Builders of coating lines need a floor-standing, six-axis painting robot arm to fit into their own spray booths. It moves a spray gun round and into cabinets, frames and housings, where a painter would otherwise stand in solvent mist. The line builder brings the controller, gun, valves and hoses, so the arm must have standard interfaces and places to fix hoses.

The booth is a zone 1 area under IEC 60079. Overspray and thinner reach every outside face, most of all near the gun, and the arm is wiped down daily. A failed wrist drive must be replaceable in the booth without taking the wrist apart.

The maker is a small machine builder with three fitters for this product and at most €80,000 for tooling.

| Need | Target or limit |
|---|---|
| Yearly volume | 300 |
| Reach, turning axis to the wrist's first axis | 1,457 mm |
| Payload | 5 kg, centred up to 100 mm ahead of the flange and 50 mm off its axis |
| Turning range | at least 160° |
| Speed | main axes at least 160°/s, wrist axes at least 320°/s |
| Repeatability | ±0.5 mm |
| Bare wrist and forearm | pass 400 mm deep through a 250 mm round opening |
| Mass | at most 180 kg |
| Supply | 200 V, 1,500 W |
| Switch-on to ready for work | at most 4 min |
| Floor anchors | four M16, 425 × 340 mm |
| Tool interface | ISO 9409-1-40-4-M6 |
| Works cost without controller | at most €16,000 |

## Design

## What 5 kg at full stretch asks

I split the reach into 300 mm from the turning axis to the shoulder, 500 mm of lower arm, and a forearm 640 mm forward and 150 mm up: 300 + 500 + √(640² + 150²) = 1,457 mm.

I estimate the lower arm at 19 kg, the forearm at 21 kg and the wrist at 4 kg. Stretched level, their centres lie about 0.25, 0.75 and 1.2 m from the shoulder, and the payload's at 1.39 m. Holding takes (19 × 0.25 + 21 × 0.75 + 4 × 1.2 + 5 × 1.39) × 9.81 = 316 N m. The same sum about the elbow gives 123 N m.

## Keeping sparks out of the booth, and weight off the wrist

| Choice | Taken | Rejected, and why |
|---|---|---|
| Explosion protection | all rooms with motors or leads purged with air, ordinary servomotors inside | six certified flameproof motors: special units work against the cost limit |
| Elbow drive | 2 kg motor in the lower arm | rod from the turret: saves only 2 × 9.81 × 0.37 = 7 N m at the shoulder, and puts moving joints in the overspray |
| Wrist motors | behind the forearm, driving through three concentric shafts | motors at the wrist: 2.3 kg moved 0.6 m forward costs 14 of the elbow's 17 N m in reserve, and live leads must cross the bends |
| Head | 87 mm beside the forearm | in line: the head would strike the forearm before it could swing past |
| Large links | sand castings | milling can't hollow the closed lower arm in one piece; dies this large don't fit the tooling limit |

The slim forearm follows from the third choice. Its tube is 114 mm across, flared to 132. With the head forward, the bare wrist fits a circle of about 220 mm: it reaches 137 mm from the tube's axis on the knuckle's side and 66 mm on the other.

## Six drives

| Axis | Holding need, N m | Rated / peak, N m | Motor and ratio | Motor speed at full joint speed |
|---|---|---|---|---|
| Turn | none | 245 / 612 | 1 kW, 125 | 3,750 rpm |
| Shoulder | 316 | 355 / 1,000 | 1 kW, 141 | 4,230 rpm |
| Elbow | 123 | 140 / 400 | 400 W, 115 and belt 24:32 | 4,600 rpm |
| First bend | 14.5 | 17 / 39 | 150 W, 50 and belt 18:26 | 4,333 rpm |
| Second bend | 8.7 | 11 / 23 | 150 W, 50 and belt 18:24 | 4,444 rpm |
| Twist | 2.5 | 3.7 / 12 | 100 W, 50 | 4,167 rpm |

The wrist's holding needs are the payload's 49 N at 233, 169 and 50 mm, plus the wrist's own weight. The first three reducers are cycloidal, the wrist's are strain wave units. Axes 1 and 2 share a motor type, as do 4 and 5, for cost and spares.

The turn needs torque only to accelerate. The stretched arm has about 52 kg m² about the turning axis, so 612 N m reaches 180°/s in π ÷ (612 ÷ 52) = 0.27 s. Its reducer has no output bearing. A crossed roller ring, 220 × 295 × 25.4 mm, carries the arm's tilting moment: 316 + 49 × 9.81 × 0.3 = 460 N m. The shoulder's 1,000 N m peak more than doubles this, so the ring's moment rating must be checked against that.

## Links sized for casting and stiffness

The lower arm is a box, 153 × 124 mm at its root, with 6 mm walls. The shoulder's peak torque stresses a plain box of that size to 1,000,000 ÷ 142,000 = 7 MPa, or 21 MPa at a threefold notch, against about 60 MPa of fatigue strength in A356-T6. Strength doesn't set the wall; casting and stiffness do, except where the back meets its stop pad and is thickened to between 11 and 12 mm. The base is iron, because weight on the floor costs no motor torque.

## Three motions through one tube

The outer, middle and inner shafts serve the first bend, second bend and twist. They pass one, two and three mitre gear pairs before their reducers. The reducers come last, so they divide the gears' play by 50. Each mesh has up to 0.28 mm of play before shimming. At the payload's centre this gives:

- twist: 3 × 0.28 ÷ 9 ÷ 50 × 50 = 0.09 mm
- second bend: 2 × 0.28 ÷ 15 ÷ 50 × 169 = 0.13 mm
- first bend: 0.28 ÷ 21 ÷ 50 × 233 = 0.06 mm

Shims behind the gears reduce this. Straight mitre gears serve the cost limit.

The belts stay dry in the motor housing. Lip seals behind the shafts' front bearings hold back the gear grease, and two plugged drain ports show a leak when opened. The wrist's output seals are PTFE, which bears the gun's thinner. The rubber gaskets and the other outside seals are FKM, which ketones and esters attack. The line builder must name his thinners; if they hold these, that rubber must give way to PTFE.

## Stopping a runaway

The turn has aluminium cups that fold against a lug in the base: 15 kN × 17 mm = 255 J. The shoulder has honeycomb pads: 21 MPa × 20 × 46 mm = 19 kN, or 193 J in 10 mm, against about 140 J in the stretched arm and what the rotor and the arm's weight add. Cups and pads are renewed after a crash.

## Air, leads and hoses

Air enters at the side of the base. One tube feeds a lance that ends in the wrist housing; a thin branch ends behind the shoulder motor. The air sweeps back through the arm to an exhaust unit in the base. At 100 l/min for 3 min, 300 l changes five volumes of 60 l. Meanwhile only the intrinsically safe purge switches are live, and the encoders' backup battery behind its fuse and limiting resistor. These two don't make ordinary encoders safe in vapour, so before release the motors must get absolute encoders that need no battery, and the buyer's controller has to read them. Their length must still be checked, as the covers leave under 5 mm behind the shoulder and elbow motors.

The harness is clamped on both sides of the joints it crosses. It swivels on the turning axis, loops at the shoulder, and passes through the hollow elbow reducer. The wrist's shafts need no leads beyond the forearm. Plugged M6 seats on the forearm and wrist housing take the buyer's valves and hose clips.

## Pieces for 300 arms a year

| Pieces | Material | Process and what it asks |
|---|---|---|
| Base | grey iron | sand-cast on one core, held through the bottom and three windows; milled |
| Turret, lower arm, motor housing, tube, wrist castings, cast covers | A356 | sand-cast with draft; 2 to 3 mm stock on machined faces |
| Side covers, floor and entry plates, turret lid | S235 | laser-cut flat |
| Cable holder, connector bracket | DC01 | laser-cut and bent |
| Drive plate, motor slides, bridge | 6061-T6 | milled |
| Shoulder cup, sleeve, guard tubes, pulleys | 6061-T6 | turned |
| Shafts, tool flange | C45 | turned; shafts ground |
| Mitre gears, pinions | 16MnCr5 | turned, teeth milled, case-hardened, ground |
| Gaskets | FKM; foam under the side covers | cut from sheet |
| Port liners | PA12 | printed, so no mould |

Motors, reducers, bearings, seals, belts, fittings and the exhaust unit are bought.

## Building it, and changing a wrist motor

Reducer 1 goes into the base, then the turret on its ring, then motor 1. The lower arm is laid into the turret's fork, and a cup with reducer 2 and its motor goes in from the far side. The elbow drive and motor housing follow. The wrist, tube and shafts are built on a bench as one unit.

Wrist motors, pulleys and belts go in after it, through the rear of the motor housing. They come out the same way while the gears stay in mesh. Motors 4 and 5 sit on slides that also tension their belts.

## Check against the brief

| Target | Verdict |
|---|---|
| 300 a year | processes suit it; fitters' hours to be tested |
| Reach | met, 1,457 mm |
| Payload | to be tested: holding torques fit the link estimates |
| Turning range | met, 180° against 160° |
| Speed | to be tested: ratios give 180°/s, and 360 to 500°/s at the wrist, if the motors reach 4,600 rpm |
| Repeatability | to be tested; the wrist gears use up to 0.28 mm, and the main reducers' lost motion, at up to 1.69 m, must be added |
| Opening | met, about 220 mm in the 250 mm opening; the first bend's axis reaches 455 mm in, where 400 mm is asked |
| Mass | to be tested: estimated at 160 kg |
| 200 V, 1,500 W | voltage met; mean power to be tested, as the motors total 2,800 W |
| Ready in 4 min | 3 min planned; free volume to be tested |
| Anchors, tool flange | anchors met, four 18 mm holes at 425 × 340 mm; flange met at its threads, 25 mm bore, pin hole and rim: the 70 mm that hold the seal are 20 mm wider than the standard's rim, so the front 8 mm are turned down to 50 mm |
| Zone 1 | missed with the backup battery, which stays live during the purge; without it, to be tested and certified |
| Wrist drive service | met: motors and belts from the rear; for a failed gear or reducer the sealed wrist is swapped as a unit |
| €16,000; €80,000 tooling | not costed, which must be done before release; shared motors, sand castings, straight gears and a printed liner serve them |

None of the changes I ask for, above or below, is in the model yet: it still has the motors with battery-backed encoders and the present cups and pads, and it lacks the elbow stop.

Changing the elbow belt means drawing the forearm's leads back through the elbow. This misses no need of the brief, so I accept it. The other weak spots stay open:

- The 160 kg includes an allowance. If the moving links grow to 24, 26 and 5 kg, the shoulder needs 377 N m and the elbow 142, both above their ratings. Limiting long stretched holds would water down the payload target, so the links must be weighed and, if that heavy, lightened or given stronger drives.
- The turning cups have no reserve: the stretched arm holds about 260 J at full speed. They must absorb more before release, to take the rotor's energy and the motor's push too, and still leave 160° of turn. The shoulder's pads must also absorb more: over their 10 mm, 110 mm from the axis, the motor's peak torque adds 1,000 × 10 ÷ 110 = 91 J to the arm's 140 J, and together that exceeds their 193 J. Cups and pads need a sum and a crush test.
- The head can strike the wrist housing. The controller must limit the second bend there; the bare flange clears by an estimated 4 mm, and a gun widens the zone. The zone must be worked out with the buyer's gun, and he must confirm that his controller can enforce it and stop a runaway wrist.
- The elbow and wrist have no mechanical stops. The elbow must get a padded one before release, as a runaway there could tear live leads and the air tube; its place and the range it costs have to be worked out.
- The aluminium castings may hold small pores, so every arm needs a leak test.

design.py (build123d, millimetres) builds the pieces and their assembly, and ends with product, the parts list, where each made piece names the folder of its shop programs. Part 1 of 6:

FILE: design.py
"""Six-axis spray painting robot with an offset bend wrist: 1457 mm reach to the first bend, 5 kg payload, purged with air."""
import math
from bisect import bisect
from functools import cache
from itertools import accumulate
from typing import NamedTuple

from build123d import *


# ---------------------------------------------------------------- kinds of size

UP, DOWN = ((1, 0, 0), (0, 0, 1)), ((1, 0, 0), (0, 0, -1))
NEAR, FAR = ((1, 0, 0), (0, -1, 0)), ((-1, 0, 0), (0, 1, 0))
FRONT, REAR = ((0, 1, 0), (1, 0, 0)), ((0, -1, 0), (-1, 0, 0))


def facing(way, x=0, y=0, z=0):
    return Plane((x, y, z), *way)


def polar(radius, angle, centre=(0, 0)):
    return centre[0] + radius * math.cos(math.radians(angle)), centre[1] + radius * math.sin(math.radians(angle))


def circle_of(diameter, count, start=0):
    return [polar(diameter / 2, start + 360 * k / count) for k in range(count)]


def radial(plane, radius, angle, z):
    """Looks outward from a round side whose axis is the plane's z."""
    return Plane(plane.location * Rot(0, 0, angle) * facing(FRONT, radius, 0, z).location)


def drafted(radius, run):
    """A cast barrel's radius so far from its widest place."""
    return radius - run * math.tan(math.radians(DRAFT))


def threes(diameter):
    """A cycloidal reducer's output holes: three in each post of its carrier."""
    return [polar(diameter / 2, post + step) for post in (30, 150, 270) for step in (-32, 0, 32)]


def corners(x0, x1, y0, y1, *radius):
    return [(x0, y0, *radius), (x1, y0, *radius), (x1, y1, *radius), (x0, y1, *radius)]


def obround(ends, radius):
    """The corners of a slot between two centres."""
    (x0, y0), (x1, y1) = ends
    angle = math.degrees(math.atan2(y1 - y0, x1 - x0))
    return [(*polar(radius * math.sqrt(2), angle + turn, end), radius) for end, turns in zip(ends, ((135, 225), (-45, 45))) for turn in turns]


# ISO metric coarse threads and ISO 4762 heads
PITCH = {3: 0.5, 4: 0.7, 5: 0.8, 6: 1, 8: 1.25, 10: 1.5}
CLEARANCE = {3: 3.4, 4: 4.5, 5: 5.5, 6: 6.6, 8: 9, 10: 11}
HEAD = {3: 5.5, 4: 7, 5: 8.5, 6: 10, 8: 13, 10: 16}
COUNTERBORE = {3: 6.5, 4: 8, 5: 10, 6: 11, 8: 15, 10: 18}
WASHER = {4: (4.3, 9, 0.8), 8: (8.4, 16, 1.6), 10: (10.5, 20, 2)}  # ISO 7089: bore, outside, thickness
DRILL_POINT, JIG_POINT = (math.tan(math.radians(90 - angle / 2)) / 2 for angle in (140, 118))  # of carbide and steel drills, per diameter


class Screws(NamedTuple):
    """A set of screws on the tapped face; the heads, or their washers, bear grip above it."""
    plane: Plane
    points: list
    size: int
    length: float
    grip: float
    washers: bool = False

    @property
    def under_head(self):
        return self.grip + (WASHER[self.size][2] if self.washers else 0)

    @property
    def tap_depth(self):
        return math.ceil(self.length - self.under_head + 1.5 * PITCH[self.size])

    @property
    def drill_depth(self):
        return self.tap_depth + math.ceil(2.5 * PITCH[self.size])

    def on(self, plane):
        return self._replace(plane=plane)


class Seat(NamedTuple):
    """A machined round recess, depth high over its floor. With a lead-in it is an H7 fit."""
    plane: Plane
    d: float
    depth: float
    lead: float = 0


class RingedSeat(NamedTuple):
    """A bearing stands on the plane, and a snap ring lies behind it in a groove."""
    plane: Plane
    bearing: tuple
    depth: float
    ring: tuple  # bore, outside, thickness

    @property
    def seat(self):
        return Seat(self.plane, self.bearing[1] + SLIP, self.depth, 0.3)

    @property
    def groove(self):
        return Seat(self.plane.offset(self.bearing[2]), self.ring[1], self.ring[2] + 0.1)


class Port(NamedTuple):
    """A hole from the plane into a room, tapped at its mouth for a plug that lies just under the surface."""
    plane: Plane
    depth: float
    size: int = 6
    pitch: float = 1

    @property
    def tap_depth(self):
        return math.ceil(PLUG_SUNK + self.size + 3 * self.pitch)

    @property
    def plug(self):
        return Screws(self.plane, [(0, 0)], self.size, self.size, -PLUG_SUNK)


class Flat(NamedTuple):
    """A machined face: what stands up to depth above the plane, inside the outline, is cut away."""
    plane: Plane
    points: list
    depth: float


class Dowel(NamedTuple):
    """A pin that stands half in each of two faces."""
    plane: Plane
    point: tuple
    d: float
    length: float

    def on(self, plane):
        return self._replace(plane=plane)


class Motor(NamedTuple):
    """AC servomotor with brake and absolute encoder; its flange face is z = 0."""
    watts: int
    square: float
    across: float
    flange: float
    pilot: float
    circle: float
    screw: int
    holes: int
    shaft: float
    reach: float
    stator: float
    brake: float
    encoder: float
    grams: int
    key: tuple  # width, height over the shaft and length

    def screws(self, plane, length):
        return Screws(plane, circle_of(self.circle, self.holes, 45), self.screw, length, self.flange)


class Reducer(NamedTuple):
    """Reducer unit; its output face is z = 0, and its flange lies between front and seat below it."""
    ratio: int
    output: float
    body: float
    flange: float
    pilot: float
    proud: float
    front: float
    seat: float
    length: float
    case_holes: list
    case_screw: int
    output_holes: list
    output_screw: int
    dowel: tuple
    wave: float
    grams: int

    def case_screws(self, plane, length):
        return Screws(plane.offset(-self.seat), self.case_holes, self.case_screw, length, self.seat - self.front)

    def output_screws(self, plane, length, grip):
        return Screws(plane, self.output_holes, self.output_screw, length, grip, self.output_screw >= 8)  # washers keep large heads out of the casting

    def pin(self, plane):
        return Dowel(plane, *self.dowel)

    def pilot_seat(self, plane):
        return Seat(plane.offset(-self.length - 1), self.pilot, self.length - self.seat + 1, 0.5)

    def output_seat(self, plane):
        return Seat(plane.reverse(), self.output, self.proud - 1, 0.5)


class Cap(NamedTuple):
    """A round cast cover with a flute at each screw; its rim is z = 0."""
    radius: float
    depth: float
    edge: float
    screws: Screws
    wall: float = 5


class Mitre(NamedTuple):
    """Straight mitre gear; lengths are taken from the apex of its pitch cone. Its shim ends at back, on a bearing's inner ring."""
    teeth: int
    bore: float
    shaft_end: float
    hub: float
    back: float

    @property
    def key_at(self):
        return self.back - SHIM - 1 - SHAFT_KEY[1] / 2


class Pulley(NamedTuple):
    teeth: int
    width: float

    @property
    def radius(self):
        return self.teeth * BELT_PITCH / math.tau - BELT_CORD


class Idler(NamedTuple):
    """Ball bearings on an eccentric post, which press on a belt's back. The plane's x runs from the large pulley to the motor."""
    plane: Plane
    point: tuple
    heights: tuple
    screw_length: float

    @property
    def journal(self):
        return self.heights[-1] + BEARING_6201[2]

    @property
    def screws(self):
        return Screws(self.plane, [(self.point[0] + IDLER_THROW, self.point[1])], 5, self.screw_length, self.journal + IDLER_HEAD)


# ---------------------------------------------------------------- axes and pose

SHOULDER_X, SHOULDER_Z = 300, 485
ARM_LENGTH = 500
FOREARM_RISE, FOREARM_LENGTH, FOREARM_Y = 150, 640, 20
KNUCKLE_OFFSET, HEAD_DROP, FLANGE_REACH = 87, 118, 61
LEAN = 16

ARM = Pos(SHOULDER_X, 0, SHOULDER_Z) * Rot(0, -LEAN, 0)
FOREARM = ARM * Pos(0, 0, ARM_LENGTH) * Rot(0, LEAN, 0)
DRIVE = FOREARM * facing(FRONT, 0, FOREARM_Y, FOREARM_RISE).location  # z runs along the drive shafts
WRIST = FOREARM * Pos(FOREARM_LENGTH, FOREARM_Y, FOREARM_RISE)
KNUCKLE = WRIST * Pos(0, -KNUCKLE_OFFSET, 0)
HEAD_PLACE = KNUCKLE * Pos(0, 0, -HEAD_DROP)

DRAFT = 1.5  # the R3 fillets that the pattern maker runs into the castings' inside corners are left out
STOCK = 3  # on the machined faces of large castings
THIN_STOCK = 2  # on small ones
GASKET, GAP, GASKET_LAND = 1, 0.8, 10  # rubber sheet as cut, and squeezed; the width that a cover's screws can squeeze
FOAM, FOAM_GAP, FOAM_STOP = 3, 2, (6.4, 12)  # under the thin side covers, which are drawn down onto spacers
SLIP, WIDE_SLIP = 0.02, 0.1  # comes off a spigot or a gear's seat; off the large pilots of shoulder and forearm tube (e8)
PRESS = 0.02  # comes off the seat of a ring that is pressed in (N7); half of it goes on a journal (k5)
LIGHT_PRESS = 0.005  # goes on the journal of a thin bearing (j5), whose other ring has a slip fit, so that it keeps its play
GLUE = 0.05  # play of a round seat that is bonded with retaining compound
SEAL_PRESS, LIP_PRESS = 0.3, 0.4  # a seal's rubber case is larger than its bore; its lip is bent by the shaft
PLUG_SUNK = 0.5
EDGE_BREAK = 0.3  # comes off the cut edges that a hand meets, by chamfer mill or by tumbling, and isn't drawn
# Beside each reducer's pilot, and opposite the bridge's round dowel, stands a diamond pin: its two lands stop the turning, and leave 0.08 each way in the distance
DIAMOND_PLAY, DIAMOND_LAND, DIAMOND_FLANK = 0.04, 0.25, 30  # comes off the head; a land's width per diameter; the flanks' angle
# Two drilled marks face each other across every joint when the lower arm is upright, the forearm level, the head down and the flange forward.
# They tell the motor's turn, and its encoder tells the rest
ZERO_MARK = (3, 1)  # diameter and depth

# ---------------------------------------------------------------- bought units

MOTOR_1000 = Motor(1000, 100, 132, 10, 95, 115, 6, 4, 19, 40, 86, 32, 22, 5400, (6, 2.5, 28))
MOTOR_400 = Motor(400, 60, 80, 6, 50, 70, 5, 4, 14, 30, 88, 38, 24, 2000, (5, 2, 20))
MOTOR_150 = Motor(150, 40, 54, 5, 30, 46, 4, 2, 8, 25, 68, 32, 20, 800, (3, 1.2, 14))
MOTOR_100 = MOTOR_150._replace(watts=100, stator=56, grams=700)
MOTOR_PILOT, MOTOR_SHOULDER = 2.5, 3  # how far the pilot and the shaft's shoulder stand out of the flange
# Reducers 1 and 2 are open, and lie in grease rooms that the castings, a lip seal at each output and the motors' shaft seals close. Reducer 3 comes sealed and greased.
# Reducers 4 to 6 have an output bearing only: each wave generator rides on a shaft with two bearings of its own.
REDUCER_1 = Reducer(125, 94, 110, 133, 113, 4, 20, 42, 62, circle_of(123, 16, 11.25), 5, threes(70), 8, (polar(37, 210), 6, 16), 36, 3800)
REDUCER_2 = Reducer(141, 118, 136, 159, 136, 4, 23, 43, 65, circle_of(148, 16, 11.25), 6, threes(90), 10, ((0, 46), 8, 16), 36, 6300)
REDUCER_3 = Reducer(115, 100, 118, 140, 118, 4, 10, 26, 60, circle_of(129, 16, 11.25), 5, threes(78), 8, ((0, 39), 6, 16), 48, 5200)
REDUCER_4 = Reducer(50, 62, 78, 95, 74, 3, 12, 18, 24, circle_of(86, 6, 30), 4, circle_of(50, 6), 4, ((0, 25), 3, 8), 40, 780)
REDUCER_5 = Reducer(50, 54, 65, 80, 60, 3, 10, 16, 22, circle_of(72, 4, 45), 3, [polar(22, a) for a in (60, 120, 240, 300)], 4, ((0, 22), 3, 8), 30, 490)
REDUCER_6 = Reducer(50, 44, 51, 66, 48, 3, 13, 18, 23, circle_of(58, 4, 45), 3, circle_of(36, 4, 22.5), 3, (polar(18, 67.5), 3, 8), 22, 360)
RING, RING_CIRCLES = (220, 295, 25.4), (235, 280)  # crossed roller ring of axis 1 with mounting holes, sealed: bore, outside, width; its two bolt circles
# The ball bearings have two lip seals (2RS) that keep their own grease in; shaft seals keep the wrist's gear grease out of the forearm.
BEARING_686, BEARING_6001, BEARING_6901, BEARING_6201, BEARING_6803 = (6, 13, 5), (12, 28, 8), (12, 24, 6), (12, 32, 10), (17, 26, 5)
BEARING_6003, BEARING_6706, BEARING_6806, BEARING_6906, BEARING_6807 = (17, 35, 10), (30, 37, 4), (30, 42, 7), (30, 47, 9), (35, 47, 7)
SNAP_24, SNAP_35, SNAP_47 = (21.5, 25, 1), (32.2, 36.2, 1.2), (43.6, 48.2, 1.5)  # flat snap rings for bores, as they lie in their grooves
SHAFT_KEY, KEY_SUNK, KEYWAY_DEPTH = (2, 6), 1.2, 1  # DIN 6885 A 2 x 2 x 6, small enough for the thin tubes; each hub is also bonded, or has a set screw, so it has no play
SHIM, SHIM_OUTSIDES = 0.5, {6: 8, 12: 15, 17: 19.5, 30: 32, 35: 38}  # by bore; each mesh is set with shims of 0.2 to 0.8
SEAL_1, SEAL_2, SEAL_SLEEVE, SEAL_3 = (292, 306, 8), (170, 190, 12), (130, 150, 12), (120, 140, 10)
SEAL_4, SEAL_5, SEAL_6 = (95, 103, 4), (80, 86, 4), (51, 59, 3)  # thin PTFE lips, made to order: they bear the gun's thinner
REDUCER_SEAL = (REDUCER_1.body, 130, 8)  # its lip runs on the ground case of reducer 1
OUTER_SEAL, MIDDLE_SEAL, INNER_SEAL = (32, 47, 7), (18, 24, 3), (8, 12, 3)  # behind the front bearing of each long shaft
BELT_PITCH, BELT_CORD, BELT_BACK, GROOVE_WIDTH, GROOVE_DEPTH = 5, 0.57, 1.7, 3.2, 2.2  # HTD 5M
IDLER_THROW, IDLER_HEAD, IDLER_HEXAGON = 2, 4, 14  # half a turn of the post takes up nearly 3 mm of belt
CLIP_SHEET, CLIP_WIDTH, CLIP_EAR, CLIP_NUT = 1.5, 12, 5, (8, 5)  # lined P-clips; a weld nut's hexagon and height
ENCODER_CLIP, AIR_CLIP, SHOULDER_CLIP, FOREARM_CLIP = 10, 11, 17, 15  # their bores, each about 1 mm under its bundle (10.8, 12, 18.3, 16.2), so that it grips

# ---------------------------------------------------------------- base

BASE_RADIUS, BASE_HEIGHT, BASE_REAR, BASE_EDGE = 222, 225, 262, 16
BASE_WALL, BASE_FLANGE, BASE_OPENING = 9, 22, 310
SIDE_ANGLE, SIDE_WALL, SIDE_FACE = 21, 201, 205
FOOT_HEIGHT, ANCHOR_HOLE, ANCHOR_SEAT = 28, 18, 34
FOOT = [(227, -199, 22), (227, -150, 22), (150, -112), (-200, -90), (-252, -150, 22), (-252, -199, 22)]
ANCHORS = corners(-225, 200, -170, 170)  # M16 anchors; a socket spanner clears the cable entry
FOOT_DOWELS = [Dowel(Plane.XY, point, 12, 30) for point in ((165, -178), (-190, 178))]  # holes for the floor's two pins, which place a refitted robot
DECK_TOP, DECK_UNDER, POCKET_RADIUS, POCKET_OUTSIDE, LEDGE_UNDER = 160, 148, 111, 122, 186
HARNESS_RADIUS, SLOT_WIDTH, SLOT_SWEEP = 89, 40, 107
STOP_LUG, LUG_HALF = [(62, 159), (114, 159), (114, 190), (104, 190), (100, 197), (74, 197), (73, 190), (62, 190)], 12
RING_FACE = facing(DOWN, z=BASE_HEIGHT + 1)
RING_Z = RING_FACE.origin.Z - RING[2]
OUTPUT_1 = facing(UP, z=229)
FRONT_FACE = facing(FRONT, 190)
FRONT_COVER, FRONT_WINDOW, FRONT_RECESS = (-108, 108, 10, 184), (-84, 84, 36, 160), 187
SIDE_COVER, SIDE_WINDOW, COVER_SHEET = (-160, 80, 32, 214), (-136, 56, 56, 178), 4
NEAR_SIDE = Plane((Rot(0, 0, -SIDE_ANGLE) * facing(NEAR, y=-SIDE_FACE).location))
FAR_SIDE = Plane((Rot(0, 0, SIDE_ANGLE) * Plane((0, SIDE_FACE, 0), (1, 0, 0), (0, 1, 0)).location))
SIDE_POINTS = corners(-148, 68, 44, 202)
SIDE_BOSS = 18  # keeps the lower screws' holes blind
NEAR_SIDE_SCREWS = Screws(NEAR_SIDE, SIDE_POINTS, 6, 14, COVER_SHEET + FOAM_GAP)
FAR_SIDE_SCREWS = Screws(FAR_SIDE, [(x, -y) for x, y in SIDE_POINTS], 6, 14, COVER_SHEET + FOAM_GAP)
FRONT_SCREWS = Screws(FRONT_FACE, corners(-96, 96, 24, 172), 6, 12, 4 + GAP)
ENTRY_PLATE, ENTRY_SHEET, ENTRY_WINDOW = (-138, -28, 52, 146), 6, (-122, -44, 66, 132)
ENTRY_FACE = NEAR_SIDE.offset(FOAM_GAP + COVER_SHEET)
ENTRY_SCREWS = Screws(ENTRY_FACE, corners(-128, -38, 62, 136), 4, 12, ENTRY_SHEET + GAP)
GLANDS, GLAND_THREAD, GLAND_PITCH = [(-103, 84), (-63, 84)], 25, 1.5
AIR_INLET, SIGNAL_INLET, UNION_THREAD, UNION_PITCH = (-66, 117), (-100, 117), 12, 1.5  # the purge switches have a gland of their own
FLOOR_FACE, FLOOR_PLATE, FLOOR_SHEET = facing(DOWN, z=8), 346, 4
FLOOR_SCREWS = Screws(FLOOR_FACE, circle_of(330, 12, 15), 5, 12, FLOOR_SHEET + GAP)
FLOOR_TOP = facing(UP, z=FLOOR_FACE.origin.Z - GAP)
OUTER_RING_SCREWS, OUTER_RING_SINK = Screws(facing(DOWN, z=RING_Z), circle_of(RING_CIRCLES[1], 12, 15), 8, 30, RING_Z - LEDGE_UNDER), (3, 16)
CASE_1_SCREWS = REDUCER_1.case_screws(OUTPUT_1, 30)
SEAL_1_SEAT = Seat(facing(UP, z=BASE_HEIGHT - 2), SEAL_1[1] + 6, 3)
RING_SEAT = Seat(facing(UP, z=RING_Z), RING[1] + 0.4, SEAL_1_SEAT.plane.origin.Z - RING_Z, 1)  # the outer ring finds its place on the bolted reducer before its screws are tightened
RING_RELIEF = Seat(facing(UP, z=193), 257, RING_Z - 193 + 1)  # under the inner ring and its screws
BOSS_1_FACE = Seat(CASE_1_SCREWS.plane, 144, STOCK + 1)
SWIVEL_SEAT, SWIVEL_CAP = Seat(facing(UP, z=150), BEARING_6001[1] - PRESS, 16, 0.5), 4  # a sealing cap over the bearing closes the grease room
SWIVEL_HOLE = Seat(facing(UP, z=138), 23, 13)
FILL_1 = Port(facing(DOWN, 42, 0, DECK_UNDER), 20)  # grease for reducer 1, reached through the front window
BASE_MARK = facing(UP, -164, 0, BASE_HEIGHT)
SWIVEL_FOOT, HOLDER_SHEET, HOLDER_WIDTH, HOLDER_WEB, HOLDER_EYE_Z, HOLDER_EYE = 134, 3, 58, 34, 66, 42
HOLDER_SCREW = Screws(facing(DOWN, z=SWIVEL_FOOT), [(0, 0)], 6, 12, HOLDER_SHEET)
BRACKET_SHEET, BRACKET_FOOT, BRACKET_HEIGHT, BRACKET_WIDTH = 2, 26, 64, 120
BRACKET = facing(UP, -104, 0, FLOOR_TOP.origin.Z)
BRACKET_SCREWS = Screws(BRACKET, [(15, -44), (15, 44)], 4, 6, BRACKET_SHEET)
CONNECTOR, CONNECTOR_LEVEL, CONNECTOR_SPAN = (93, 43, 29), 38, 103  # width, height, length
CONNECTOR_SCREWS = Screws(facing(FRONT, BRACKET.origin.X + BRACKET_SHEET, 0, BRACKET.origin.Z + CONNECTOR_LEVEL), [(-CONNECTOR_SPAN / 2, 0), (CONNECTOR_SPAN / 2, 0)], 4, 12, 3)
BOARD, BOARD_RADIUS, BOARD_HOLE, BOARD_SPACER = (72, 46, 1.6), 2, 3.2, 5
BOARD_POINTS = corners(-31, 31, -16, 16)
BASE_BOARD_SCREWS = Screws(Plane((0, 100, FLOOR_TOP.origin.Z)), BOARD_POINTS, 3, 10, BOARD_SPACER + BOARD[2])
BATTERY = (34, 56, 20)
BATTERY_SCREWS = Screws(Plane((100, 30, FLOOR_TOP.origin.Z)), [(0, -35), (0, 35)], 4, 6, 2)
EARTH_SCREW, EARTH_SEAT = Screws(facing(DOWN, 60, -60, DECK_UNDER + 1), [(0, 0)], 6, 10, 1), 16  # on a bare spot of the casting
MANIFOLD, MANIFOLD_PORTS, MANIFOLD_LEVEL = (36, 24, 20), (-7, 8), 12  # shares out the purge air
MANIFOLD_SCREWS = Screws(Plane((0, -104, FLOOR_TOP.origin.Z)), [(-25, 0), (25, 0)], 4, 6, 2)
BASE_CLIP_SCREWS = Screws(FLOOR_TOP, [(-11.5, 52), (-12, -54)], 4, 6, CLIP_SHEET)  # clamp the encoder leads and the air tubes ahead of the twist of axis 1
EXHAUST, EXHAUST_PORT = (84, 60, 42), 20
EXHAUST_PLACE = Plane(FAR_SIDE.location * Pos(-70, -112, FOAM_GAP - GAP))
EXHAUST_SCREWS = Screws(EXHAUST_PLACE, [(-32, 0), (32, 0)], 5, 12, COVER_SHEET + GAP)

# ---------------------------------------------------------------- turret and shoulder

TURRET_RADIUS, TURRET_TOP, TURRET_EDGE = 148, 464, 8
TURRET_WALL, TURRET_FLOOR, TURRET_LEDGE, TURRET_OPENING, MOTOR_BOSS = 8, 247, 437, 236, 138
RING_PAD, RING_CLEAR, SKIRT_Z = 254, RING_FACE.origin.Z + 1.5, SEAL_1_SEAT.plane.origin.Z + SEAL_1[2]
RIM, RIM_FACE = (215, RING[0] - 2 * SLIP), RING_FACE.offset(4)  # bore and outside of the spigot that centres the ring on the reducer's pilot
COLLAR, COLLAR_FACE = 140, RING_FACE.offset(10)  # reaches down round reducer 1 and carries its seal
COLLAR_SEAT = Seat(COLLAR_FACE.offset(-REDUCER_SEAL[2]), REDUCER_SEAL[1], REDUCER_SEAL[2], 1)
COLLAR_RELIEF = Seat(RING_FACE, REDUCER_1.body + 6, STOCK + 1)
DRUM_RADIUS, NEAR_CHEEK, FAR_CHEEK = 112, (-148, -97), (47, 108)
DUCT = [(32, 400, 6), (260, 400), (260, 458), (32, 458, 6)]
NECK = [(40, 236), (170, 236, 30), (366, 402), (300, 458), (40, 458)]
NECK_FAR = 104
DUCT_ROOM = [(52, 407, 10), (260, 407), (260, 451), (52, 451, 10)]
NECK_ROOM = [(60, 256, 10), (168, 256, 20), (312, 376, 10), (290, 448), (60, 448, 10)]
CHEEK_BORE, CHEEK_WEB, CUP_WEB = 198, 12, 16
SHOULDER_RANGE, OVERRUN, PAD_STROKE = (-65, 120), 1, 5  # from upright; the pads are met so many degrees beyond it, and give so many more
# The shoulder's stop, and its pads' width and thickness. A pad of aluminium honeycomb crushes at a steady 19 kN and takes 193 J in 10 mm:
# more than the stretched arm's 140 J at full speed, but not the motor's 91 J besides, so the pads must absorb more before release. A crushed pad is renewed
BUTTRESS_Y, BUTTRESS_WALL, PAD = (-48, -2), 9, (20, 15)
LID_RECESS = 13
LID_SEAT = Seat(facing(UP, z=TURRET_TOP - LID_RECESS), 276, LID_RECESS + 1)
LID_SHEET = 4
LID_SCREWS = Screws(LID_SEAT.plane, circle_of(256, 8, 22.5), 4, 12, LID_SHEET + GAP)
GAUGE_PAD, GAUGE_FACE, GAUGE_WALL, GAUGE_SEAT = corners(-28, 36, 396, 456, 5), -151, 12, 14
TEST_PLUG = Screws(facing(NEAR, -18, GAUGE_FACE + 1, 408), [(0, 0)], 6, 8, 0)  # blanks the port for a pressure gauge
LID_UNIONS = [(-40, -14), (-28, 18), (14, -50)]  # open into the purged room: air, gauge and vent for the leak test
# Two threads for DIN 580 M10 eyebolts (230 kg each), plugged in service. The robot is lifted with the turret straight ahead, the lower arm upright
# and the forearm 45 degrees down: its centre of mass then lies 65 mm below their line, and the slings rise behind the arm
EYE_X, EYE_THREAD, EYE_SEAT = 160, 17, 25
EYE_PLUGS = Screws(facing(UP, EYE_X, 0, 455), [(0, -122), (0, 80)], 10, 10, -PLUG_SUNK)
EYE_WEB = [(EYE_X + x, EYE_PLUGS.plane.origin.Z + z, *r) for x, z, *r in ((-18, -3), (-11, -EYE_THREAD, 3), (11, -EYE_THREAD, 3), (18, -3))]
MOTOR_1 = Plane((0, 0, 258), (0, 1, 0), (0, 0, -1))
MOTOR_1_SCREWS = MOTOR_1000.screws(MOTOR_1.reverse(), 20)
MOTOR_1_FACE = Seat(MOTOR_1.reverse(), MOTOR_BOSS + 8, STOCK + 1)
MOTOR_1_SEAT = Seat(MOTOR_1.reverse().offset(-4), MOTOR_1000.pilot, 4, 0.5)
INPUT_1_HOLE = Seat(OUTPUT_1.offset(-1), 46, 27)
VENT_1 = Port(facing(FAR, 0, TURRET_RADIUS, 239), 124, 12, 1.5)  # the old grease leaves here
OUTPUT_1_SCREWS, OUTPUT_1_SINK = REDUCER_1.output_screws(OUTPUT_1, 30, 16), (12, 17)  # depth and diameter of the counterbores
INNER_RING_SCREWS = Screws(RING_FACE, circle_of(RING_CIRCLES[0], 12, 15), 6, 35, RING[2])
# Two blocks carry cups that meet the lug at 92 degrees each way. In a runaway a cup folds up at about 15 kN and takes 255 J in 17 mm; it is then renewed.
# The stretched arm alone holds about 260 J at full speed, so the cups must absorb more before release
STOP_BAR, STOP_RADIUS, STOP_BEVEL, STOP_SPAN = (25, 50), 85.5, 43, 28
CRUSH_CUP, CRUSH_FLOOR, CRUSH_RADIUS, CRUSH_DROP = (17, 20, 34), 3, 82, 39.5  # bore, outside, length
STOP_SQUARE, STOP_GAP = 99, 25.5  # half way through the stroke, at this angle, the block's end is parallel to the lug and so far from it
STOP_TURNS = (STOP_SQUARE + STOP_BEVEL, -STOP_SQUARE - STOP_BEVEL)
STOP_PLACES = [Pos(RING_FACE.origin) * Rot(0, 0, turn) for turn in STOP_TURNS]
STOP_ENDS = [Plane(Rot(0, 0, -side * STOP_BEVEL) * facing(way, CRUSH_RADIUS, side * (LUG_HALF + STOP_GAP), -CRUSH_DROP).location) for side, way in ((1, NEAR), (-1, FAR))]
CRUSH_SCREWS = [Screws(end, [(0, 0)], 5, 10, CRUSH_FLOOR) for end in STOP_ENDS]
STOP_HOLES = [(STOP_RADIUS, -STOP_SPAN / 2), (STOP_RADIUS, STOP_SPAN / 2)]
STOP_SCREWS = Screws(RING_FACE, [polar(y, turn + 90, polar(x, turn)) for turn in STOP_TURNS for x, y in STOP_HOLES], 10, 65, STOP_BAR[1])
STOP_DOWELS = [Dowel(RING_FACE, polar(STOP_RADIUS, -turn), 10, 24) for turn in STOP_TURNS]
GUARD, GUARD_ENDS = (30, 34), (146, 248)  # bore and outside
GUARD_SEAT = Seat(facing(DOWN, -HARNESS_RADIUS, 0, TURRET_FLOOR + 2), GUARD[1] + GLUE, TURRET_FLOOR + 2 - RING_FACE.origin.Z, 0.5)


def on_shoulder(way, y):
    return facing(way, SHOULDER_X, y, SHOULDER_Z)


SHOULDER_POINTS = circle_of(209, 6)
NEAR_COVER = Cap(110, 23, 15, Screws(on_shoulder(NEAR, NEAR_CHEEK[0]), SHOULDER_POINTS, 5, 16, 7 + GAP))
FAR_COVER = Cap(110, 79, 20, Screws(on_shoulder(FAR, FAR_CHEEK[1]), SHOULDER_POINTS, 5, 16, 7 + GAP))
CUP_FLANGE, SLEEVE_FLANGE, SLEEVE_THICK, SLEEVE_BORE, SLEEVE_END, CUP_ROOM = 11, 160, 6, 116, -80, 140
CUP_SCREWS = Screws(on_shoulder(FAR, FAR_CHEEK[0] + CUP_WEB), circle_of(183, 12, 15), 8, 25, CUP_FLANGE)
SLEEVE_SCREWS = Screws(on_shoulder(NEAR, NEAR_CHEEK[1] - CHEEK_WEB), circle_of(146, 6, 30), 5, 16, SLEEVE_THICK)
SHOULDER_CLIP_SCREW = SLEEVE_SCREWS._replace(points=SLEEVE_SCREWS.points[3:4], grip=SLEEVE_THICK + CLIP_SHEET)  # clamps the harness ahead of the shoulder's loop
CUP_FACE = Seat(CUP_SCREWS.plane, CHEEK_BORE, FAR_CHEEK[1] - FAR_CHEEK[0] - CUP_WEB + STOCK + 1)
CUP_SEAT = Seat(CUP_SCREWS.plane.offset(-CUP_WEB - 2), SEAL_2[0], CUP_WEB + 2, 1)
SLEEVE_FACE = Seat(SLEEVE_SCREWS.plane, SLEEVE_FLANGE + 6, STOCK + 1)
SLEEVE_SEAT = Seat(SLEEVE_SCREWS.plane.offset(-CHEEK_WEB - 2), SEAL_SLEEVE[0], CHEEK_WEB + 2, 1)
OUTPUT_2_Y, MOTOR_2_Y = -39, 38
CASE_2 = on_shoulder(NEAR, OUTPUT_2_Y)
MOTOR_2 = Plane((SHOULDER_X, MOTOR_2_Y, SHOULDER_Z), (-1, 0, 0), (0, -1, 0))
CASE_2_SCREWS = REDUCER_2.case_screws(CASE_2, 30)
MOTOR_2_SCREWS = MOTOR_1000.screws(MOTOR_2.reverse(), 20)
FILL_2 = Port(facing(FAR, SHOULDER_X, MOTOR_2_Y, SHOULDER_Z - 60), 13)  # grease for reducer 2, under the far cover; its vent is under the near one
TURRET_MARKS = [radial(Plane.XY, TURRET_RADIUS, 180, 238), radial(on_shoulder(FAR, 0), drafted(DRUM_RADIUS, 5), 135, FAR_CHEEK[0] + 5)]

# ---------------------------------------------------------------- lower arm and elbow (x forward, z along the arm)

ARM_Y, HUB = -25, (-94, 44)
HUB_ROOM, HUB_WEB, ARM_WALL = 210, -55, 6
# along the arm, rear, front, half width
BEAM = [(50, -84, 69, 62), (130, -80, 67, 59), (240, -76, 62, 54), (330, -66, 59, 51), (405, -60, 58, 50)]
BEAM_EDGE, RIB_HALF = 16, 25
RIB = [(30, 316), (72, 316, 5), (82, 116, 50), (128, 42, 70), (127, -48, 3), (80, -48)]
RIB_ROOM = [(40, 308), (66, 308, 3), (76, 114, 40), (97, 80, 3), (40, 80)]  # ends on the hub, whose wall closes the grease room of reducer 2
BACK_LAND = [(-90, 60), (-72, 60), (-68, 135, 30), (-74, 170), (-90, 170)]  # thickens the beam's back from inside, where it meets the shoulder's stop pad
ELBOW_RADIUS, ELBOW = 80, (-85, 8)
LOBE_DROP, LOBE_RADIUS, LOBE_BLEND = 102, 62, 25
MOTOR_3_DROP, MOTOR_3_BARREL, MOTOR_3_END = 129.8, 48, 35
ELBOW_WEB, CASE_3_LEDGE = 12, 16
PORT_ENDS, PORT_RADIUS = [(-36, -92), (-30.5, -73)], 11  # the harness's two milled ports, in the arm's wall and in the belt case
LINER_LENGTH, LINER_WALL, LINER_FLANGE, LINER_PLAY = 14, 1.5, 1, 0.15  # a nylon liner with round mouths is glued into each
OUTPUT_2 = facing(NEAR, y=OUTPUT_2_Y)
OUTPUT_2_SCREWS = REDUCER_2.output_screws(OUTPUT_2, 30, OUTPUT_2_Y - HUB_WEB)
HUB_DOWEL_HOLE = Plane(OUTPUT_2.location * Pos(*REDUCER_2.dowel[0])).reverse(), REDUCER_2.dowel[1], REDUCER_2.dowel[2] / 2 + 1  # mouth, diameter and depth
SEAL_2_SEAT = Seat(facing(FAR, y=HUB[1] - SEAL_2[2]), SEAL_2[1], SEAL_2[2], 1)
SLEEVE_SEAL_SEAT = Seat(facing(NEAR, y=HUB[0] + SEAL_SLEEVE[2]), SEAL_SLEEVE[1], SEAL_SLEEVE[2], 1)
WEB_FAR_FACE = Seat(facing(FAR, y=OUTPUT_2_Y + REDUCER_2.proud - 1), 132, STOCK + 1)
WEB_NEAR_FACE = Seat(facing(NEAR, y=HUB_WEB), 116, STOCK + 1)
VENT_2 = Port(WEB_NEAR_FACE.plane, OUTPUT_2_Y - HUB_WEB + 1)
# Three clips hold the harness on the arm: on the hub's web, in the beam ahead of the branch to motor 3, and on the belt case
HUB_CLIP_SCREW, HUB_CLIP_PAD = Screws(WEB_NEAR_FACE.plane, [(-15, 57)], 5, 10, CLIP_SHEET), corners(-22, 10, 46, 66, 8)
HUB_CLIP_FLAT = Flat(WEB_NEAR_FACE.plane, corners(-24, 12, 44, 68, 10.5), STOCK + 1)
BEAM_CLIP_FACE, BEAM_CLIP_PAD, BEAM_CLIP_WALL = facing(NEAR, -38, 19, 250), corners(-10, 22, -10, 10, 6), 8
BEAM_CLIP_SCREW = Screws(BEAM_CLIP_FACE.offset(CLIP_SHEET).reverse(), [(0, 0)], 5, 16, CLIP_SHEET + BEAM_CLIP_WALL)
BEAM_CLIP_SEAT = Seat(BEAM_CLIP_SCREW.plane.offset(BEAM_CLIP_SCREW.grip), 12, 3)
ARM_MARKS = [radial(facing(FAR), drafted(DRUM_RADIUS + 1, HUB[1] - 5 - ARM_Y), 135, HUB[1] - 5), radial(facing(FAR, z=ARM_LENGTH), drafted(ELBOW_RADIUS + 1.5, ELBOW[1] - 5 - ARM_Y), 0, ELBOW[1] - 5)]
OUTPUT_3_Y = -4
CASE_3 = facing(FAR, 0, OUTPUT_3_Y, ARM_LENGTH)
CASE_3_SCREWS = REDUCER_3.case_screws(CASE_3, 25)
CASE_3_SEAT = Seat(CASE_3_SCREWS.plane, SEAL_3[1], ELBOW[1] - OUTPUT_3_Y + REDUCER_3.seat, 1)
ELBOW_FACE = facing(NEAR, 0, ELBOW[0], ARM_LENGTH)
MOTOR_3 = Plane((0, ELBOW[0] + ELBOW_WEB, ARM_LENGTH - MOTOR_3_DROP), (0, 0, -1), (0, -1, 0))
MOTOR_3_SCREWS = MOTOR_400.screws(MOTOR_3.reverse(), 16)
MOTOR_3_FACE = Flat(MOTOR_3.reverse(), corners(-34, 34, -34, 34, 16), THIN_STOCK + 1)
MOTOR_3_SEAT = Seat(MOTOR_3.offset(-THIN_STOCK - 1), MOTOR_400.pilot, ELBOW_WEB + THIN_STOCK + 1, 0.5)
MOTOR_CAP = Cap(47, 49, 12, Screws(facing(FAR, 0, MOTOR_3_END, ARM_LENGTH - MOTOR_3_DROP), [polar(42, a) for a in (-15, 90, 195)], 4, 14, 6 + GAP), 4)
BELT_CASE_DEPTH, ELBOW_CAP_DEPTH, ELBOW_LID_DEPTH = 40, 45, 22
BELT_CASE_WALL, BELT_CASE_WEB = 12, 7
ELBOW_POINTS = [polar(73, a) for a in (60, 120, -10, 190)] + [polar(55, a, (0, -LOBE_DROP)) for a in (-40, 220)]
ELBOW_SCREWS = Screws(ELBOW_FACE, ELBOW_POINTS, 5, 60, BELT_CASE_DEPTH + 2 * GAP + 8)
BELT_CASE_TOP = BELT_CASE_DEPTH + GAP
CASE_WEB = ELBOW_FACE.offset(BELT_CASE_TOP)
ELBOW_CLIP_SCREW = Screws(CASE_WEB, [(-13.5, -57)], 4, 8, CLIP_SHEET)
# The belt case lies between two gaskets, so an earth strap bonds it to the arm, each end on a bare machined face
BONDING_SCREWS = [EARTH_SCREW._replace(plane=plane, points=[point]) for plane, point in ((ELBOW_FACE, (-37.5, -119)), (CASE_WEB, (-8, -120)))]
PULLEY_3, PULLEY_3_MOTOR, BELT_3_Y, BELT_3_WIDTH, PULLEY_FLANGE = Pulley(32, 14), Pulley(24, 14), -88, 12, 1.5
ELBOW_IDLER = Idler(Plane(ELBOW_FACE.origin, MOTOR_3.x_dir, ELBOW_FACE.z_dir), (94, 22.4), (1.5, 11.5), 35)  # with a 405 mm belt
INPUT_3_BORE, INPUT_3_END, PULLEY_3_HUB = 32, -72, 52
PULLEY_3_SCREWS = Screws(facing(NEAR, 0, INPUT_3_END, ARM_LENGTH), circle_of(38, 4, 45), 3, 40, INPUT_3_END - BELT_3_Y + PULLEY_3.width + PULLEY_FLANGE)
TRACK_BORE, TRACK_LENGTH = 116, 16  # a steel ring for the elbow's seal to run on
ELBOW_TUBE, ELBOW_TUBE_ENDS = (26, 30), (-126, 15)  # bore and outside

# ---------------------------------------------------------------- forearm (origin on the elbow axis)

BOX_REAR, BOX_BOTTOM, BOX_TOP, BOX_HALF, BOX_EDGE, BOX_NOSE = -65, 95, 243, 80, 19, 185
BOX_WALL, BOX_FRONT_WEB, EAR_ROOM, EAR_WEB = 6, 17, 134, 14
BOX = [(BOX_REAR - 40, BOX_BOTTOM), (100, BOX_BOTTOM, 25), (178, 152, 25), (170, BOX_TOP, 25), (BOX_REAR - 40, BOX_TOP)]
BOX_MIDDLE = (BOX_BOTTOM + BOX_TOP) / 2
TUBE_RADIUS, FLARE_RADIUS, FLARE_START, FLARE_END, TUBE_END = 57, 66, 396, 440, 452
TUBE_WALL, TUBE_SPIGOT, TUBE_BORE, TUBE_RING, TUBE_FLANGE, SPIGOT_LENGTH = 6, 80, 68, 20, 12, 6
EAR = (12, 66)
EAR_NECK = [(-52, 20), (62, 20), (62, 56, 20), (104, 112), (-52, 112)]
EAR_NECK_ROOM = [(-43, 20), (54, 20), (54, 59), (94, 112), (-43, 112)]
OUTPUT_3 = facing(FAR, y=OUTPUT_3_Y)
OUTPUT_3_SCREWS = REDUCER_3.output_screws(OUTPUT_3, 30, EAR_WEB - OUTPUT_3_Y)
EAR_FACE = Seat(facing(FAR, y=EAR_WEB), 100, STOCK + 3)
ELBOW_TUBE_SEAT = Seat(facing(NEAR, y=EAR_WEB + 1), ELBOW_TUBE[1] + GLUE, EAR_WEB + 1 - OUTPUT_3_Y, 0.5)
EAR_CAP = Cap(78, 33, 16, Screws(facing(FAR, y=EAR[1]), circle_of(145, 4, 45), 5, 16, 7 + GAP))
EAR_MARK = radial(facing(FAR), ELBOW_RADIUS, 0, EAR[0] + 5)
NOSE = facing(FRONT, BOX_NOSE, FOREARM_Y, FOREARM_RISE)
NOSE_SEAT = Seat(NOSE.offset(-BOX_FRONT_WEB - STOCK - 1), TUBE_SPIGOT, BOX_FRONT_WEB + STOCK + 1, 1)
NOSE_BACK = Seat(NOSE.reverse().offset(BOX_FRONT_WEB), 103, STOCK + 1)
TUBE_SCREWS = Screws(NOSE.reverse(), circle_of(92, 6), 6, 30, BOX_FRONT_WEB)
TUBE_DOWEL = Dowel(NOSE, polar(48.5, 15), 5, 12)
DRIVER_HOLE = 10
# A lance carries the purge air through the tube to the far end of the wrist housing, so that it sweeps the whole forearm on its way back
LANCE, LANCE_ENDS, LANCE_AT = (6, 8), (140, 565), polar(46, 75)  # bore and outside; along the forearm; from its axis
LANCE_SEAT, LANCE_HOLE, COUPLER, COUPLER_GRIP = 8.1, 8.6, (13, 36), 12  # glued in the tube, free in its neighbours; a push-in coupler's diameter and length
REAR_POINTS = corners(-72.5, 72.5, -36, 36) + corners(-38, 38, -66, 66)
REAR_SCREWS = Screws(facing(REAR, BOX_REAR, FOREARM_Y, BOX_MIDDLE), REAR_POINTS, 5, 16, 7 + GAP)
REAR_FLUTES = [*REAR_POINTS, (-76, 0), (76, 0)]  # the middle one on each side has no screw
REAR_CAP_DEPTH, REAR_CAP_EDGE, REAR_CAP_WALL, LUG_RADIUS = 129, 14, 5, 7.5
REAR_CAP_ROWS = [(-THIN_STOCK, 81, -76, 76, 22), (40, 79.5, -74.5, 74.5, 30), (REAR_CAP_DEPTH, 76, -72, 52, 42)]  # depth, half width, bottom, top, corner radius
REAR_OPENING, REAR_LIP = corners(-71, 71, -64, 64, 12), 8  # housing and cap both have a lip in to this opening, so the gasket lies on metal on both sides
MOUNT_SCREWS = Screws(facing(NEAR, y=FOREARM_Y - BOX_HALF + 1), [(22, 203), (22, 121)], 6, 8, 0)  # blank the seats for paint valves
MOUNT_BOSS = 9

# wrist drive; z runs along the forearm from the elbow axis, x to the far side, y up
PLATE = (14, 26)
OPENING_INSIDE, OPENING_LOW, OPENING_HIGH, TOP_OPENING = 24, -6.5, 35.5, (18, 56)  # the plate is open at each side for a motor and its lead, and on top for the air tube
PLATE_OUTLINE = [(21, -40, 8), (27, -37, 8), (63, -37, 6), (63, OPENING_LOW, 3), (OPENING_INSIDE, OPENING_LOW, 4.5), (OPENING_INSIDE, OPENING_HIGH, 4.5),
                 (37.5, OPENING_HIGH, 2), (37.5, 44, 8), (42, 59, 4.5), (53, 59, 4.5), (57.5, 44, 8), (57.5, OPENING_HIGH, 2),
                 (67, OPENING_HIGH, 2), (67, 43, 4), (63, 52, 8), (63, 76, 6), (TOP_OPENING[0], 76, 4), (*TOP_OPENING, 8)]
PLATE_OUTLINE += [(-x, *rest) for x, *rest in reversed(PLATE_OUTLINE)]
PLATE_SCREWS = Screws(facing(REAR, PLATE[1], FOREARM_Y, FOREARM_RISE), corners(-56, 56, -29, 67), 5, 25, PLATE[1] - PLATE[0])
PLATE_LUG = 20
# Motors 4 and 5 each sit on a slide, which is screwed on from the rear and comes out that way with its motor and socket. Its slots slacken and tension the belt.
# Slide 5 stands on spacers, so that both belts run close to their motors' bearings: 90 N at 12.5 mm from the flange.
SLIDE_AT, SLIDE_THICK, SLIDE_SLOT, SLIDE_SPACER = (47.5, 14.5), 6, (-1, 2.5), (8, 15, 8)  # the slots' ends, from their screws; a spacer's hexagon, length and stud
SLIDE_OUTLINE = [(-21, -32, 3), (10, -32, 3), (21.5, -20, 3), (21.5, 30, 3), (15.5, 35, 7), (15.5, 46, 3), (-21, 46, 3)]
SLIDE_POINTS, SOCKET_AT, SOCKET_HOLE = [(-15, 26), (14.5, 26), (-4, -26)], (0, 39), 9
SLIDE_FACES = [Plane((side * SLIDE_AT[0], SLIDE_AT[1], z), (-1, 0, 0), (0, 0, -1)) for side, z in ((-1, PLATE[0]), (1, PLATE[0] - SLIDE_SPACER[1]))]
SLIDE_SCREWS = [Screws(face, [(side * x, y) for x, y in SLIDE_POINTS], 4, 14, SLIDE_THICK, True) for side, face in zip((1, -1), SLIDE_FACES)]
MOTOR_4, MOTOR_5 = (Plane(face.origin, (0, 1, 0), (0, 0, -1)) for face in SLIDE_FACES)
MOTOR_6 = facing(UP, z=-60)
MOTOR_4_SCREWS, MOTOR_5_SCREWS, MOTOR_6_SCREWS = (MOTOR_150.screws(m.reverse(), 12) for m in (MOTOR_4, MOTOR_5, MOTOR_6))
MOTOR_SOCKET, MOTOR_PLUG_NOSE, MOTOR_PLUG_HOOD = (13, 12, 12), 8, 14
LATCH_WIDTH, LATCH_THICK, LATCH_BARB, LATCH_ENDS = 4, 1, 0.5, (2.5, 5)  # of a plug's sprung latch; the last is its barb's tip and catch
MOTOR_SOCKET_SCREWS = [Screws(Plane(face.location * Pos(*SOCKET_AT, SLIDE_THICK)), [(-10, 0), (10, 0)], 3, 8, 3) for face in SLIDE_FACES]
# Each shaft's pulley has its flange in front, and each motor's at the rear: a belt goes straight on from the rear, and the motor's pulley after it.
PULLEY_4, PULLEY_5, PULLEY_MOTOR = Pulley(26, 10), Pulley(24, 10), Pulley(18, 10)
PULLEY_4_HUB, PULLEY_5_HUB, MOTOR_PULLEY_HUB, WRIST_BELT_WIDTH, WRIST_BELT_START = 40, 24, 20, 9, 7.5  # the last is from a motor's flange to its pulley's teeth
BELT_4_Z, BELT_5_Z = (m.origin.Z - WRIST_BELT_START for m in (MOTOR_4, MOTOR_5))
# The three shafts are located at the wrist, where a snap ring holds the outermost bearing on its shoulder. Their rear bearings slide.
FLOAT, END_PLAY = 1, 0.1  # of a bearing that slides; of a short shaft between its two bearings
PLATE_BEARING_Z = PLATE[0] + FLOAT
PLATE_SEAT = Seat(facing(UP, z=PLATE[0] - 1), BEARING_6806[1] + SLIP, PLATE[1] - PLATE[0] + 1, 0.5)
BRIDGE_WIDTH, BRIDGE_INSIDE, BRIDGE_OUTSIDE, BRIDGE_WEB, BRIDGE_FILLET = 42, 28, 40, 9, 8.5
BRIDGE_LEG = (BRIDGE_INSIDE + BRIDGE_OUTSIDE) / 2

BRIDGE_SCREWS = Screws(facing(DOWN, z=PLATE[0]), corners(-7, 7, -BRIDGE_LEG, BRIDGE_LEG), 4, 25, 18)  # from the rear, down counterbores in the legs
BRIDGE_SUNK = PLATE[0] - MOTOR_6.origin.Z - BRIDGE_SCREWS.grip
BRIDGE_DOWELS = [Dowel(facing(UP, z=PLATE[0]), (0, y), 3, 8) for y in (-BRIDGE_LEG, BRIDGE_LEG)]
BRIDGE_PIN_HEAD = 4  # the diamond pin's shoulder keeps it from sinking into the plate, and lets the bridge go on only one way round
BRIDGE_PIN_HOLES = [BRIDGE_DOWELS[0], BRIDGE_DOWELS[1]._replace(d=BRIDGE_PIN_HEAD)]
BRIDGE_SEAT = Seat(MOTOR_6.reverse().offset(-BRIDGE_WEB - 1), MOTOR_100.pilot, BRIDGE_WEB + 1, 0.5)
ARM_BOARD_SCREWS = Screws(Plane((0, BRIDGE_OUTSIDE, -24), (0, 0, 1), (0, 1, 0)), BOARD_POINTS, 3, 10, BOARD_SPACER + BOARD[2])
FOREARM_CLIP_SCREW = Screws(Plane((BRIDGE_WIDTH / 2, -25.5, -55.5), (0, 0, 1), (1, 0, 0)), [(0, 0)], 4, 8, CLIP_SHEET)
OUTER_TUBE, MIDDLE_TUBE, INNER_BAR, OUTER_END, MIDDLE_END, INNER_END = (23, 32), (11.5, 18), 10, -5, -20, -33
OUTER_TRACK, NESTED_TRACK, TRACK_GROUND = 14, 5, 0.08  # the lengths that are plunge-ground for the seals' lips, and what comes off the diameter
OUTER_KEY_AT, WRIST_KEY_AT = 11, -10.5  # a set screw in each shaft's pulley bears on its key
COUPLING = (20, -46, -22)
STEADY_BUSH, BUSH_SLIT = (9.3, 11.3, 15), 1  # a slit guide ring, sprung into a groove half way along the inner shaft, which it keeps from whirling
COUPLING_KEYS = [(MOTOR_100.shaft, *MOTOR_100.key[:2], -42), (6, SHAFT_KEY[0], SHAFT_KEY[0] - KEY_SUNK, -28)]  # each shaft, its key's width and height above the shaft, and where a set screw bears on that

# ---------------------------------------------------------------- wrist

MITRE_MODULE, MITRE_FACE, MITRE_TIP, MITRE_ROOT, MITRE_BACKLASH, PRESSURE_ANGLE = 1.5, 4, 1.2, 1.5, 0.14, 20
SMALL = Mitre(12, 6, 7.5, 13, 16.5)
MIDDLE = Mitre(20, 17, SMALL.back, 24, 30)
LARGE = Mitre(28, 30, MIDDLE.back, 38, 43.5)
SLEEVE_GEAR, TWIST_GEAR = LARGE._replace(bore=35, back=24.5), SMALL._replace(bore=12, hub=14, back=13)  # cut on their shafts; the bore is that of their bearing
SHORT_TUBE, SHORT_BAR, SLEEVE_BORE_4, TWIST_SEAT = (10, 19), 8, 23, 8
WRIST_START, WRIST_FLAT, SWEEP_RADIUS, WRIST_BOSS = TUBE_END - FOREARM_LENGTH, -37, 164, 52
# along the forearm, half height, near side, far side, fullness of the far and the near half
WRIST_ROWS = [(WRIST_START - 10, 66, -66, 66, 2, 2), (-170, 66, -66, 66, 2, 2), (-120, 66, -60, 61, 2.1, 3), (-60, 62, -54, 47, 2.4, 5), (0, 57, -50, 36, 2.6, 8),
              (20, 53.5, -50, 33, 2.6, 8), (35, 45, -50, 28, 2.5, 8), (46, 33.5, -50, 21, 2.4, 8), (53, 21, -50, 14, 2.2, 8), (56, 10, -50, 7, 2, 8)]
WRIST_ROOM_ROWS = [(-172, 56, -30, 56, 2.1, 4), (-120, 57, -30, 53, 2.1, 4), (-60, 53, -30, 40, 2.4, 5)]
GEAR_ROOM, GEAR_ROOM_DEPTH, GEAR_NECK = 29, 25, 20
PINION_BOSS = (31, -68, -55)  # radius and ends of the boss for the outer shaft's seal
WRIST_FACE = facing(REAR, WRIST_START)
WRIST_SCREWS = Screws(WRIST_FACE, circle_of(92, 6, 30), 5, 20, TUBE_FLANGE)
WRIST_DOWEL = Dowel(WRIST_FACE, (47, 0), 5, 12)
PINION_BEARING = RingedSeat(facing(REAR, -LARGE.back), BEARING_6906, 26, SNAP_47)
PINION_SEAT = PINION_BEARING.seat._replace(lead=0)  # its lead-in is cast
PINION_HOLE = Seat(facing(REAR, -12), 45, LARGE.back - 11)
CASE_4 = facing(NEAR, y=-60)
CASE_4_SCREWS = REDUCER_4.case_screws(CASE_4, 14)
SLEEVE_BEARING = RingedSeat(facing(NEAR, y=-SLEEVE_GEAR.back), BEARING_6807, -CASE_4.origin.Y - REDUCER_4.length - 1 - SLEEVE_GEAR.back, SNAP_47)
SLEEVE_HOLE = Seat(facing(NEAR, y=-13), PINION_HOLE.d, SLEEVE_GEAR.back - 12)
# Each of the three gear rooms is filled a third with lithium EP 00 grease through its lower port while the upper one is open
WRIST_PORTS = [Port(Plane((0, 35.8, z), z_dir=(0.14, 1, z / 240)), 14) for z in (-12, 12)]
DRAIN_PORTS = [Port(facing(NEAR, -128, WRIST_FLAT, z), 18) for z in (-27, -50)]  # their plugs lie flush under the head's sweep; opened, they tell of a leaking shaft seal
HOSE_PORTS = [Port(Plane((-140, 62.7, side * 12), z_dir=(0.12, 0.98, side * 0.17)), 14) for side in (-1, 1)]  # plugged seats for a paint hose's clip, on the side that the head never reaches
WRIST_MARK = Plane((0, -31, 55.9), z_dir=(0.12, -0.11, 1))

KNUCKLE_RADIUS, KNUCKLE_SIDES, KNUCKLE_BOSS, KNUCKLE_UNDER = 61, (-37, 46), 45, -58
KNUCKLE_ROOM, KNUCKLE_WEB, GEAR_HOLE, BEND_HOLE, BEND_BOSS = 82, 19, 35, 33, (23, -27)  # the boss's radius and top
OUTPUT_4 = facing(NEAR, y=KNUCKLE_OFFSET + CASE_4.origin.Y)
OUTPUT_4_SCREWS = REDUCER_4.output_screws(OUTPUT_4, 14, OUTPUT_4.origin.Y - KNUCKLE_WEB)
KNUCKLE_SKIRT = [Seat(facing(FAR, y=39), SEAL_4[1], KNUCKLE_SIDES[1] - 39, 0.5), Seat(facing(FAR, y=34), 97, 6), Seat(facing(FAR, y=29), 81, 6)]
KNUCKLE_SEAT = Seat(facing(FAR, y=OUTPUT_4.origin.Y - SHIM - BEARING_6706[2] - FLOAT), BEARING_6706[1] + SLIP, SHIM + BEARING_6706[2] + FLOAT, 0.5)
KNUCKLE_HOLES = [Seat(facing(FAR, y=KNUCKLE_WEB - THIN_STOCK - 1), GEAR_HOLE, 7), Seat(facing(DOWN, z=BEND_BOSS[1] + 1), BEND_HOLE, 5)]
CASE_5 = facing(DOWN, z=KNUCKLE_UNDER - REDUCER_5.seat)
CASE_5_SCREWS = REDUCER_5.case_screws(CASE_5, 12)
BEND_BEARING = RingedSeat(facing(DOWN, z=-MIDDLE.back), BEARING_6003, -CASE_5.origin.Z - REDUCER_5.length - 1 - MIDDLE.back, SNAP_35)
KNUCKLE_COVER = Cap(57.5, 12, 5, Screws(facing(NEAR, y=KNUCKLE_SIDES[0]), circle_of(96, 8), 4, 12, 5 + GAP), 4)
KNUCKLE_PORTS = [Port(radial(facing(FAR), drafted(KNUCKLE_RADIUS, 12), angle, -12), 22) for angle in (-20, 40)]
KNUCKLE_MARKS = [radial(facing(FAR), drafted(KNUCKLE_RADIUS, KNUCKLE_SIDES[1] - 5), 90, KNUCKLE_SIDES[1] - 5), radial(Plane.XY, KNUCKLE_BOSS, 180, KNUCKLE_UNDER + 5)]

HEAD_TOP, HEAD_NOSE, NOSE_RADIUS, HEAD_CHIN = HEAD_DROP + KNUCKLE_UNDER - 2, 39, 37, 37
# depth below the twist axis, rear, front, half width
HEAD_ROWS = [(-HEAD_TOP - 8, -46, 46, 46), (-44, -46, 46, 46), (-28, -44, 43, 45), (-8, -33, 35, 40), (12, -19, 30, 33), (26, -8, 26, 23), (34, 2, 20, 11)]
OUTPUT_5 = facing(DOWN, z=HEAD_DROP + CASE_5.origin.Z)
OUTPUT_5_SCREWS = REDUCER_5.output_screws(OUTPUT_5, 25, 18)
HEAD_SKIRT = [Seat(facing(UP, z=HEAD_TOP - SEAL_5[2]), SEAL_5[1], SEAL_5[2], 0.5), Seat(facing(UP, z=OUTPUT_5.origin.Z + REDUCER_5.proud - 1), 82, 9)]
HEAD_SEAT = Seat(facing(UP, z=OUTPUT_5.origin.Z - SHIM - BEARING_6803[2] - FLOAT), BEARING_6803[1] + SLIP, SHIM + BEARING_6803[2] + FLOAT, 0.5)
HEAD_HOLES = [Seat(facing(UP, z=-12), 21, 57), Seat(facing(FRONT, -4), 22, 27)]
CASE_6 = facing(FRONT, 46)
CASE_6_SCREWS = REDUCER_6.case_screws(CASE_6, 10)
TWIST_BEARING = RingedSeat(facing(FRONT, TWIST_GEAR.back), BEARING_6901, CASE_6.origin.X - REDUCER_6.length - 1 - TWIST_GEAR.back, SNAP_24)
HEAD_PORTS = [Port(Plane((-19, 0, -12), z_dir=(-0.8, 0, -0.6)), 14), Port(Plane((-39.6, 0, 18), z_dir=(-0.9, 0, -0.42)), 34)]
HEAD_MARKS = [radial(Plane.XY, -HEAD_ROWS[0][1], 180, HEAD_TOP - 7), radial(facing(FRONT), NOSE_RADIUS, 0, HEAD_NOSE - 4)]
NOSE_RECESS = Seat(CASE_6_SCREWS.plane, 68, 14)
FLANGE_DIAMETER, FLANGE_BACK = 70, HEAD_NOSE + 1
OUTPUT_6_SCREWS = REDUCER_6.output_screws(Plane.XY, 12, 7)
FLANGE_THICK = FLANGE_REACH - CASE_6.origin.X
FLANGE_SEAT = SHIM + BEARING_686[2] + FLOAT  # the depth of the seat in which the twist pinion's bearing slides
FLANGE_MARK = radial(Plane.XY, FLANGE_DIAMETER / 2, 0, -1)
# ISO 9409-1-40-4-M6
TOOL_SCREWS = Screws(Plane.XY.offset(FLANGE_THICK), circle_of(40, 4, 45), 6, 7, 0)
TOOL_PILOT, TOOL_PILOT_DEPTH, TOOL_DOWEL = 25, 6, Dowel(Plane.XY.offset(FLANGE_THICK), (0, 20), 6, 12)
TOOL_RIM, TOOL_RIM_LENGTH = 50, 8  # behind it the flange is wider, to hold its seal


# ---------------------------------------------------------------- sketches and features


def outline(points, plane=Plane.XY):
    """A face through (x, y) or (x, y, corner radius)."""
    stops = []
    for before, here, after in zip(points[-1:] + points[:-1], points, points[1:] + points[:1]):
        corner = Vector(*here[:2])
        if len(here) < 3:
            stops.append([corner])
            continue
        back, on = (Vector(*before[:2]) - corner).normalized(), (Vector(*after[:2]) - corner).normalized()
        half = math.radians(back.get_angle(on)) / 2
        run = here[2] / math.tan(half)
        stops.append([corner + back * run, corner + (back + on).normalized() * here[2] * (1 / math.sin(half) - 1), corner + on * run])
    edges = []
    for stop, following in zip(stops, stops[1:] + stops[:1]):
        edges += [Edge.make_three_point_arc(*stop)] if len(stop) > 1 else []
        edges += [Edge.make_line(stop[-1], following[0])] if (stop[-1] - following[0]).length > 1e-6 else []
    return Face(Wire(edges)).moved(plane.location)


def disc(radius, plane=Plane.XY):
    return Face(Wire.make_circle(radius, plane))
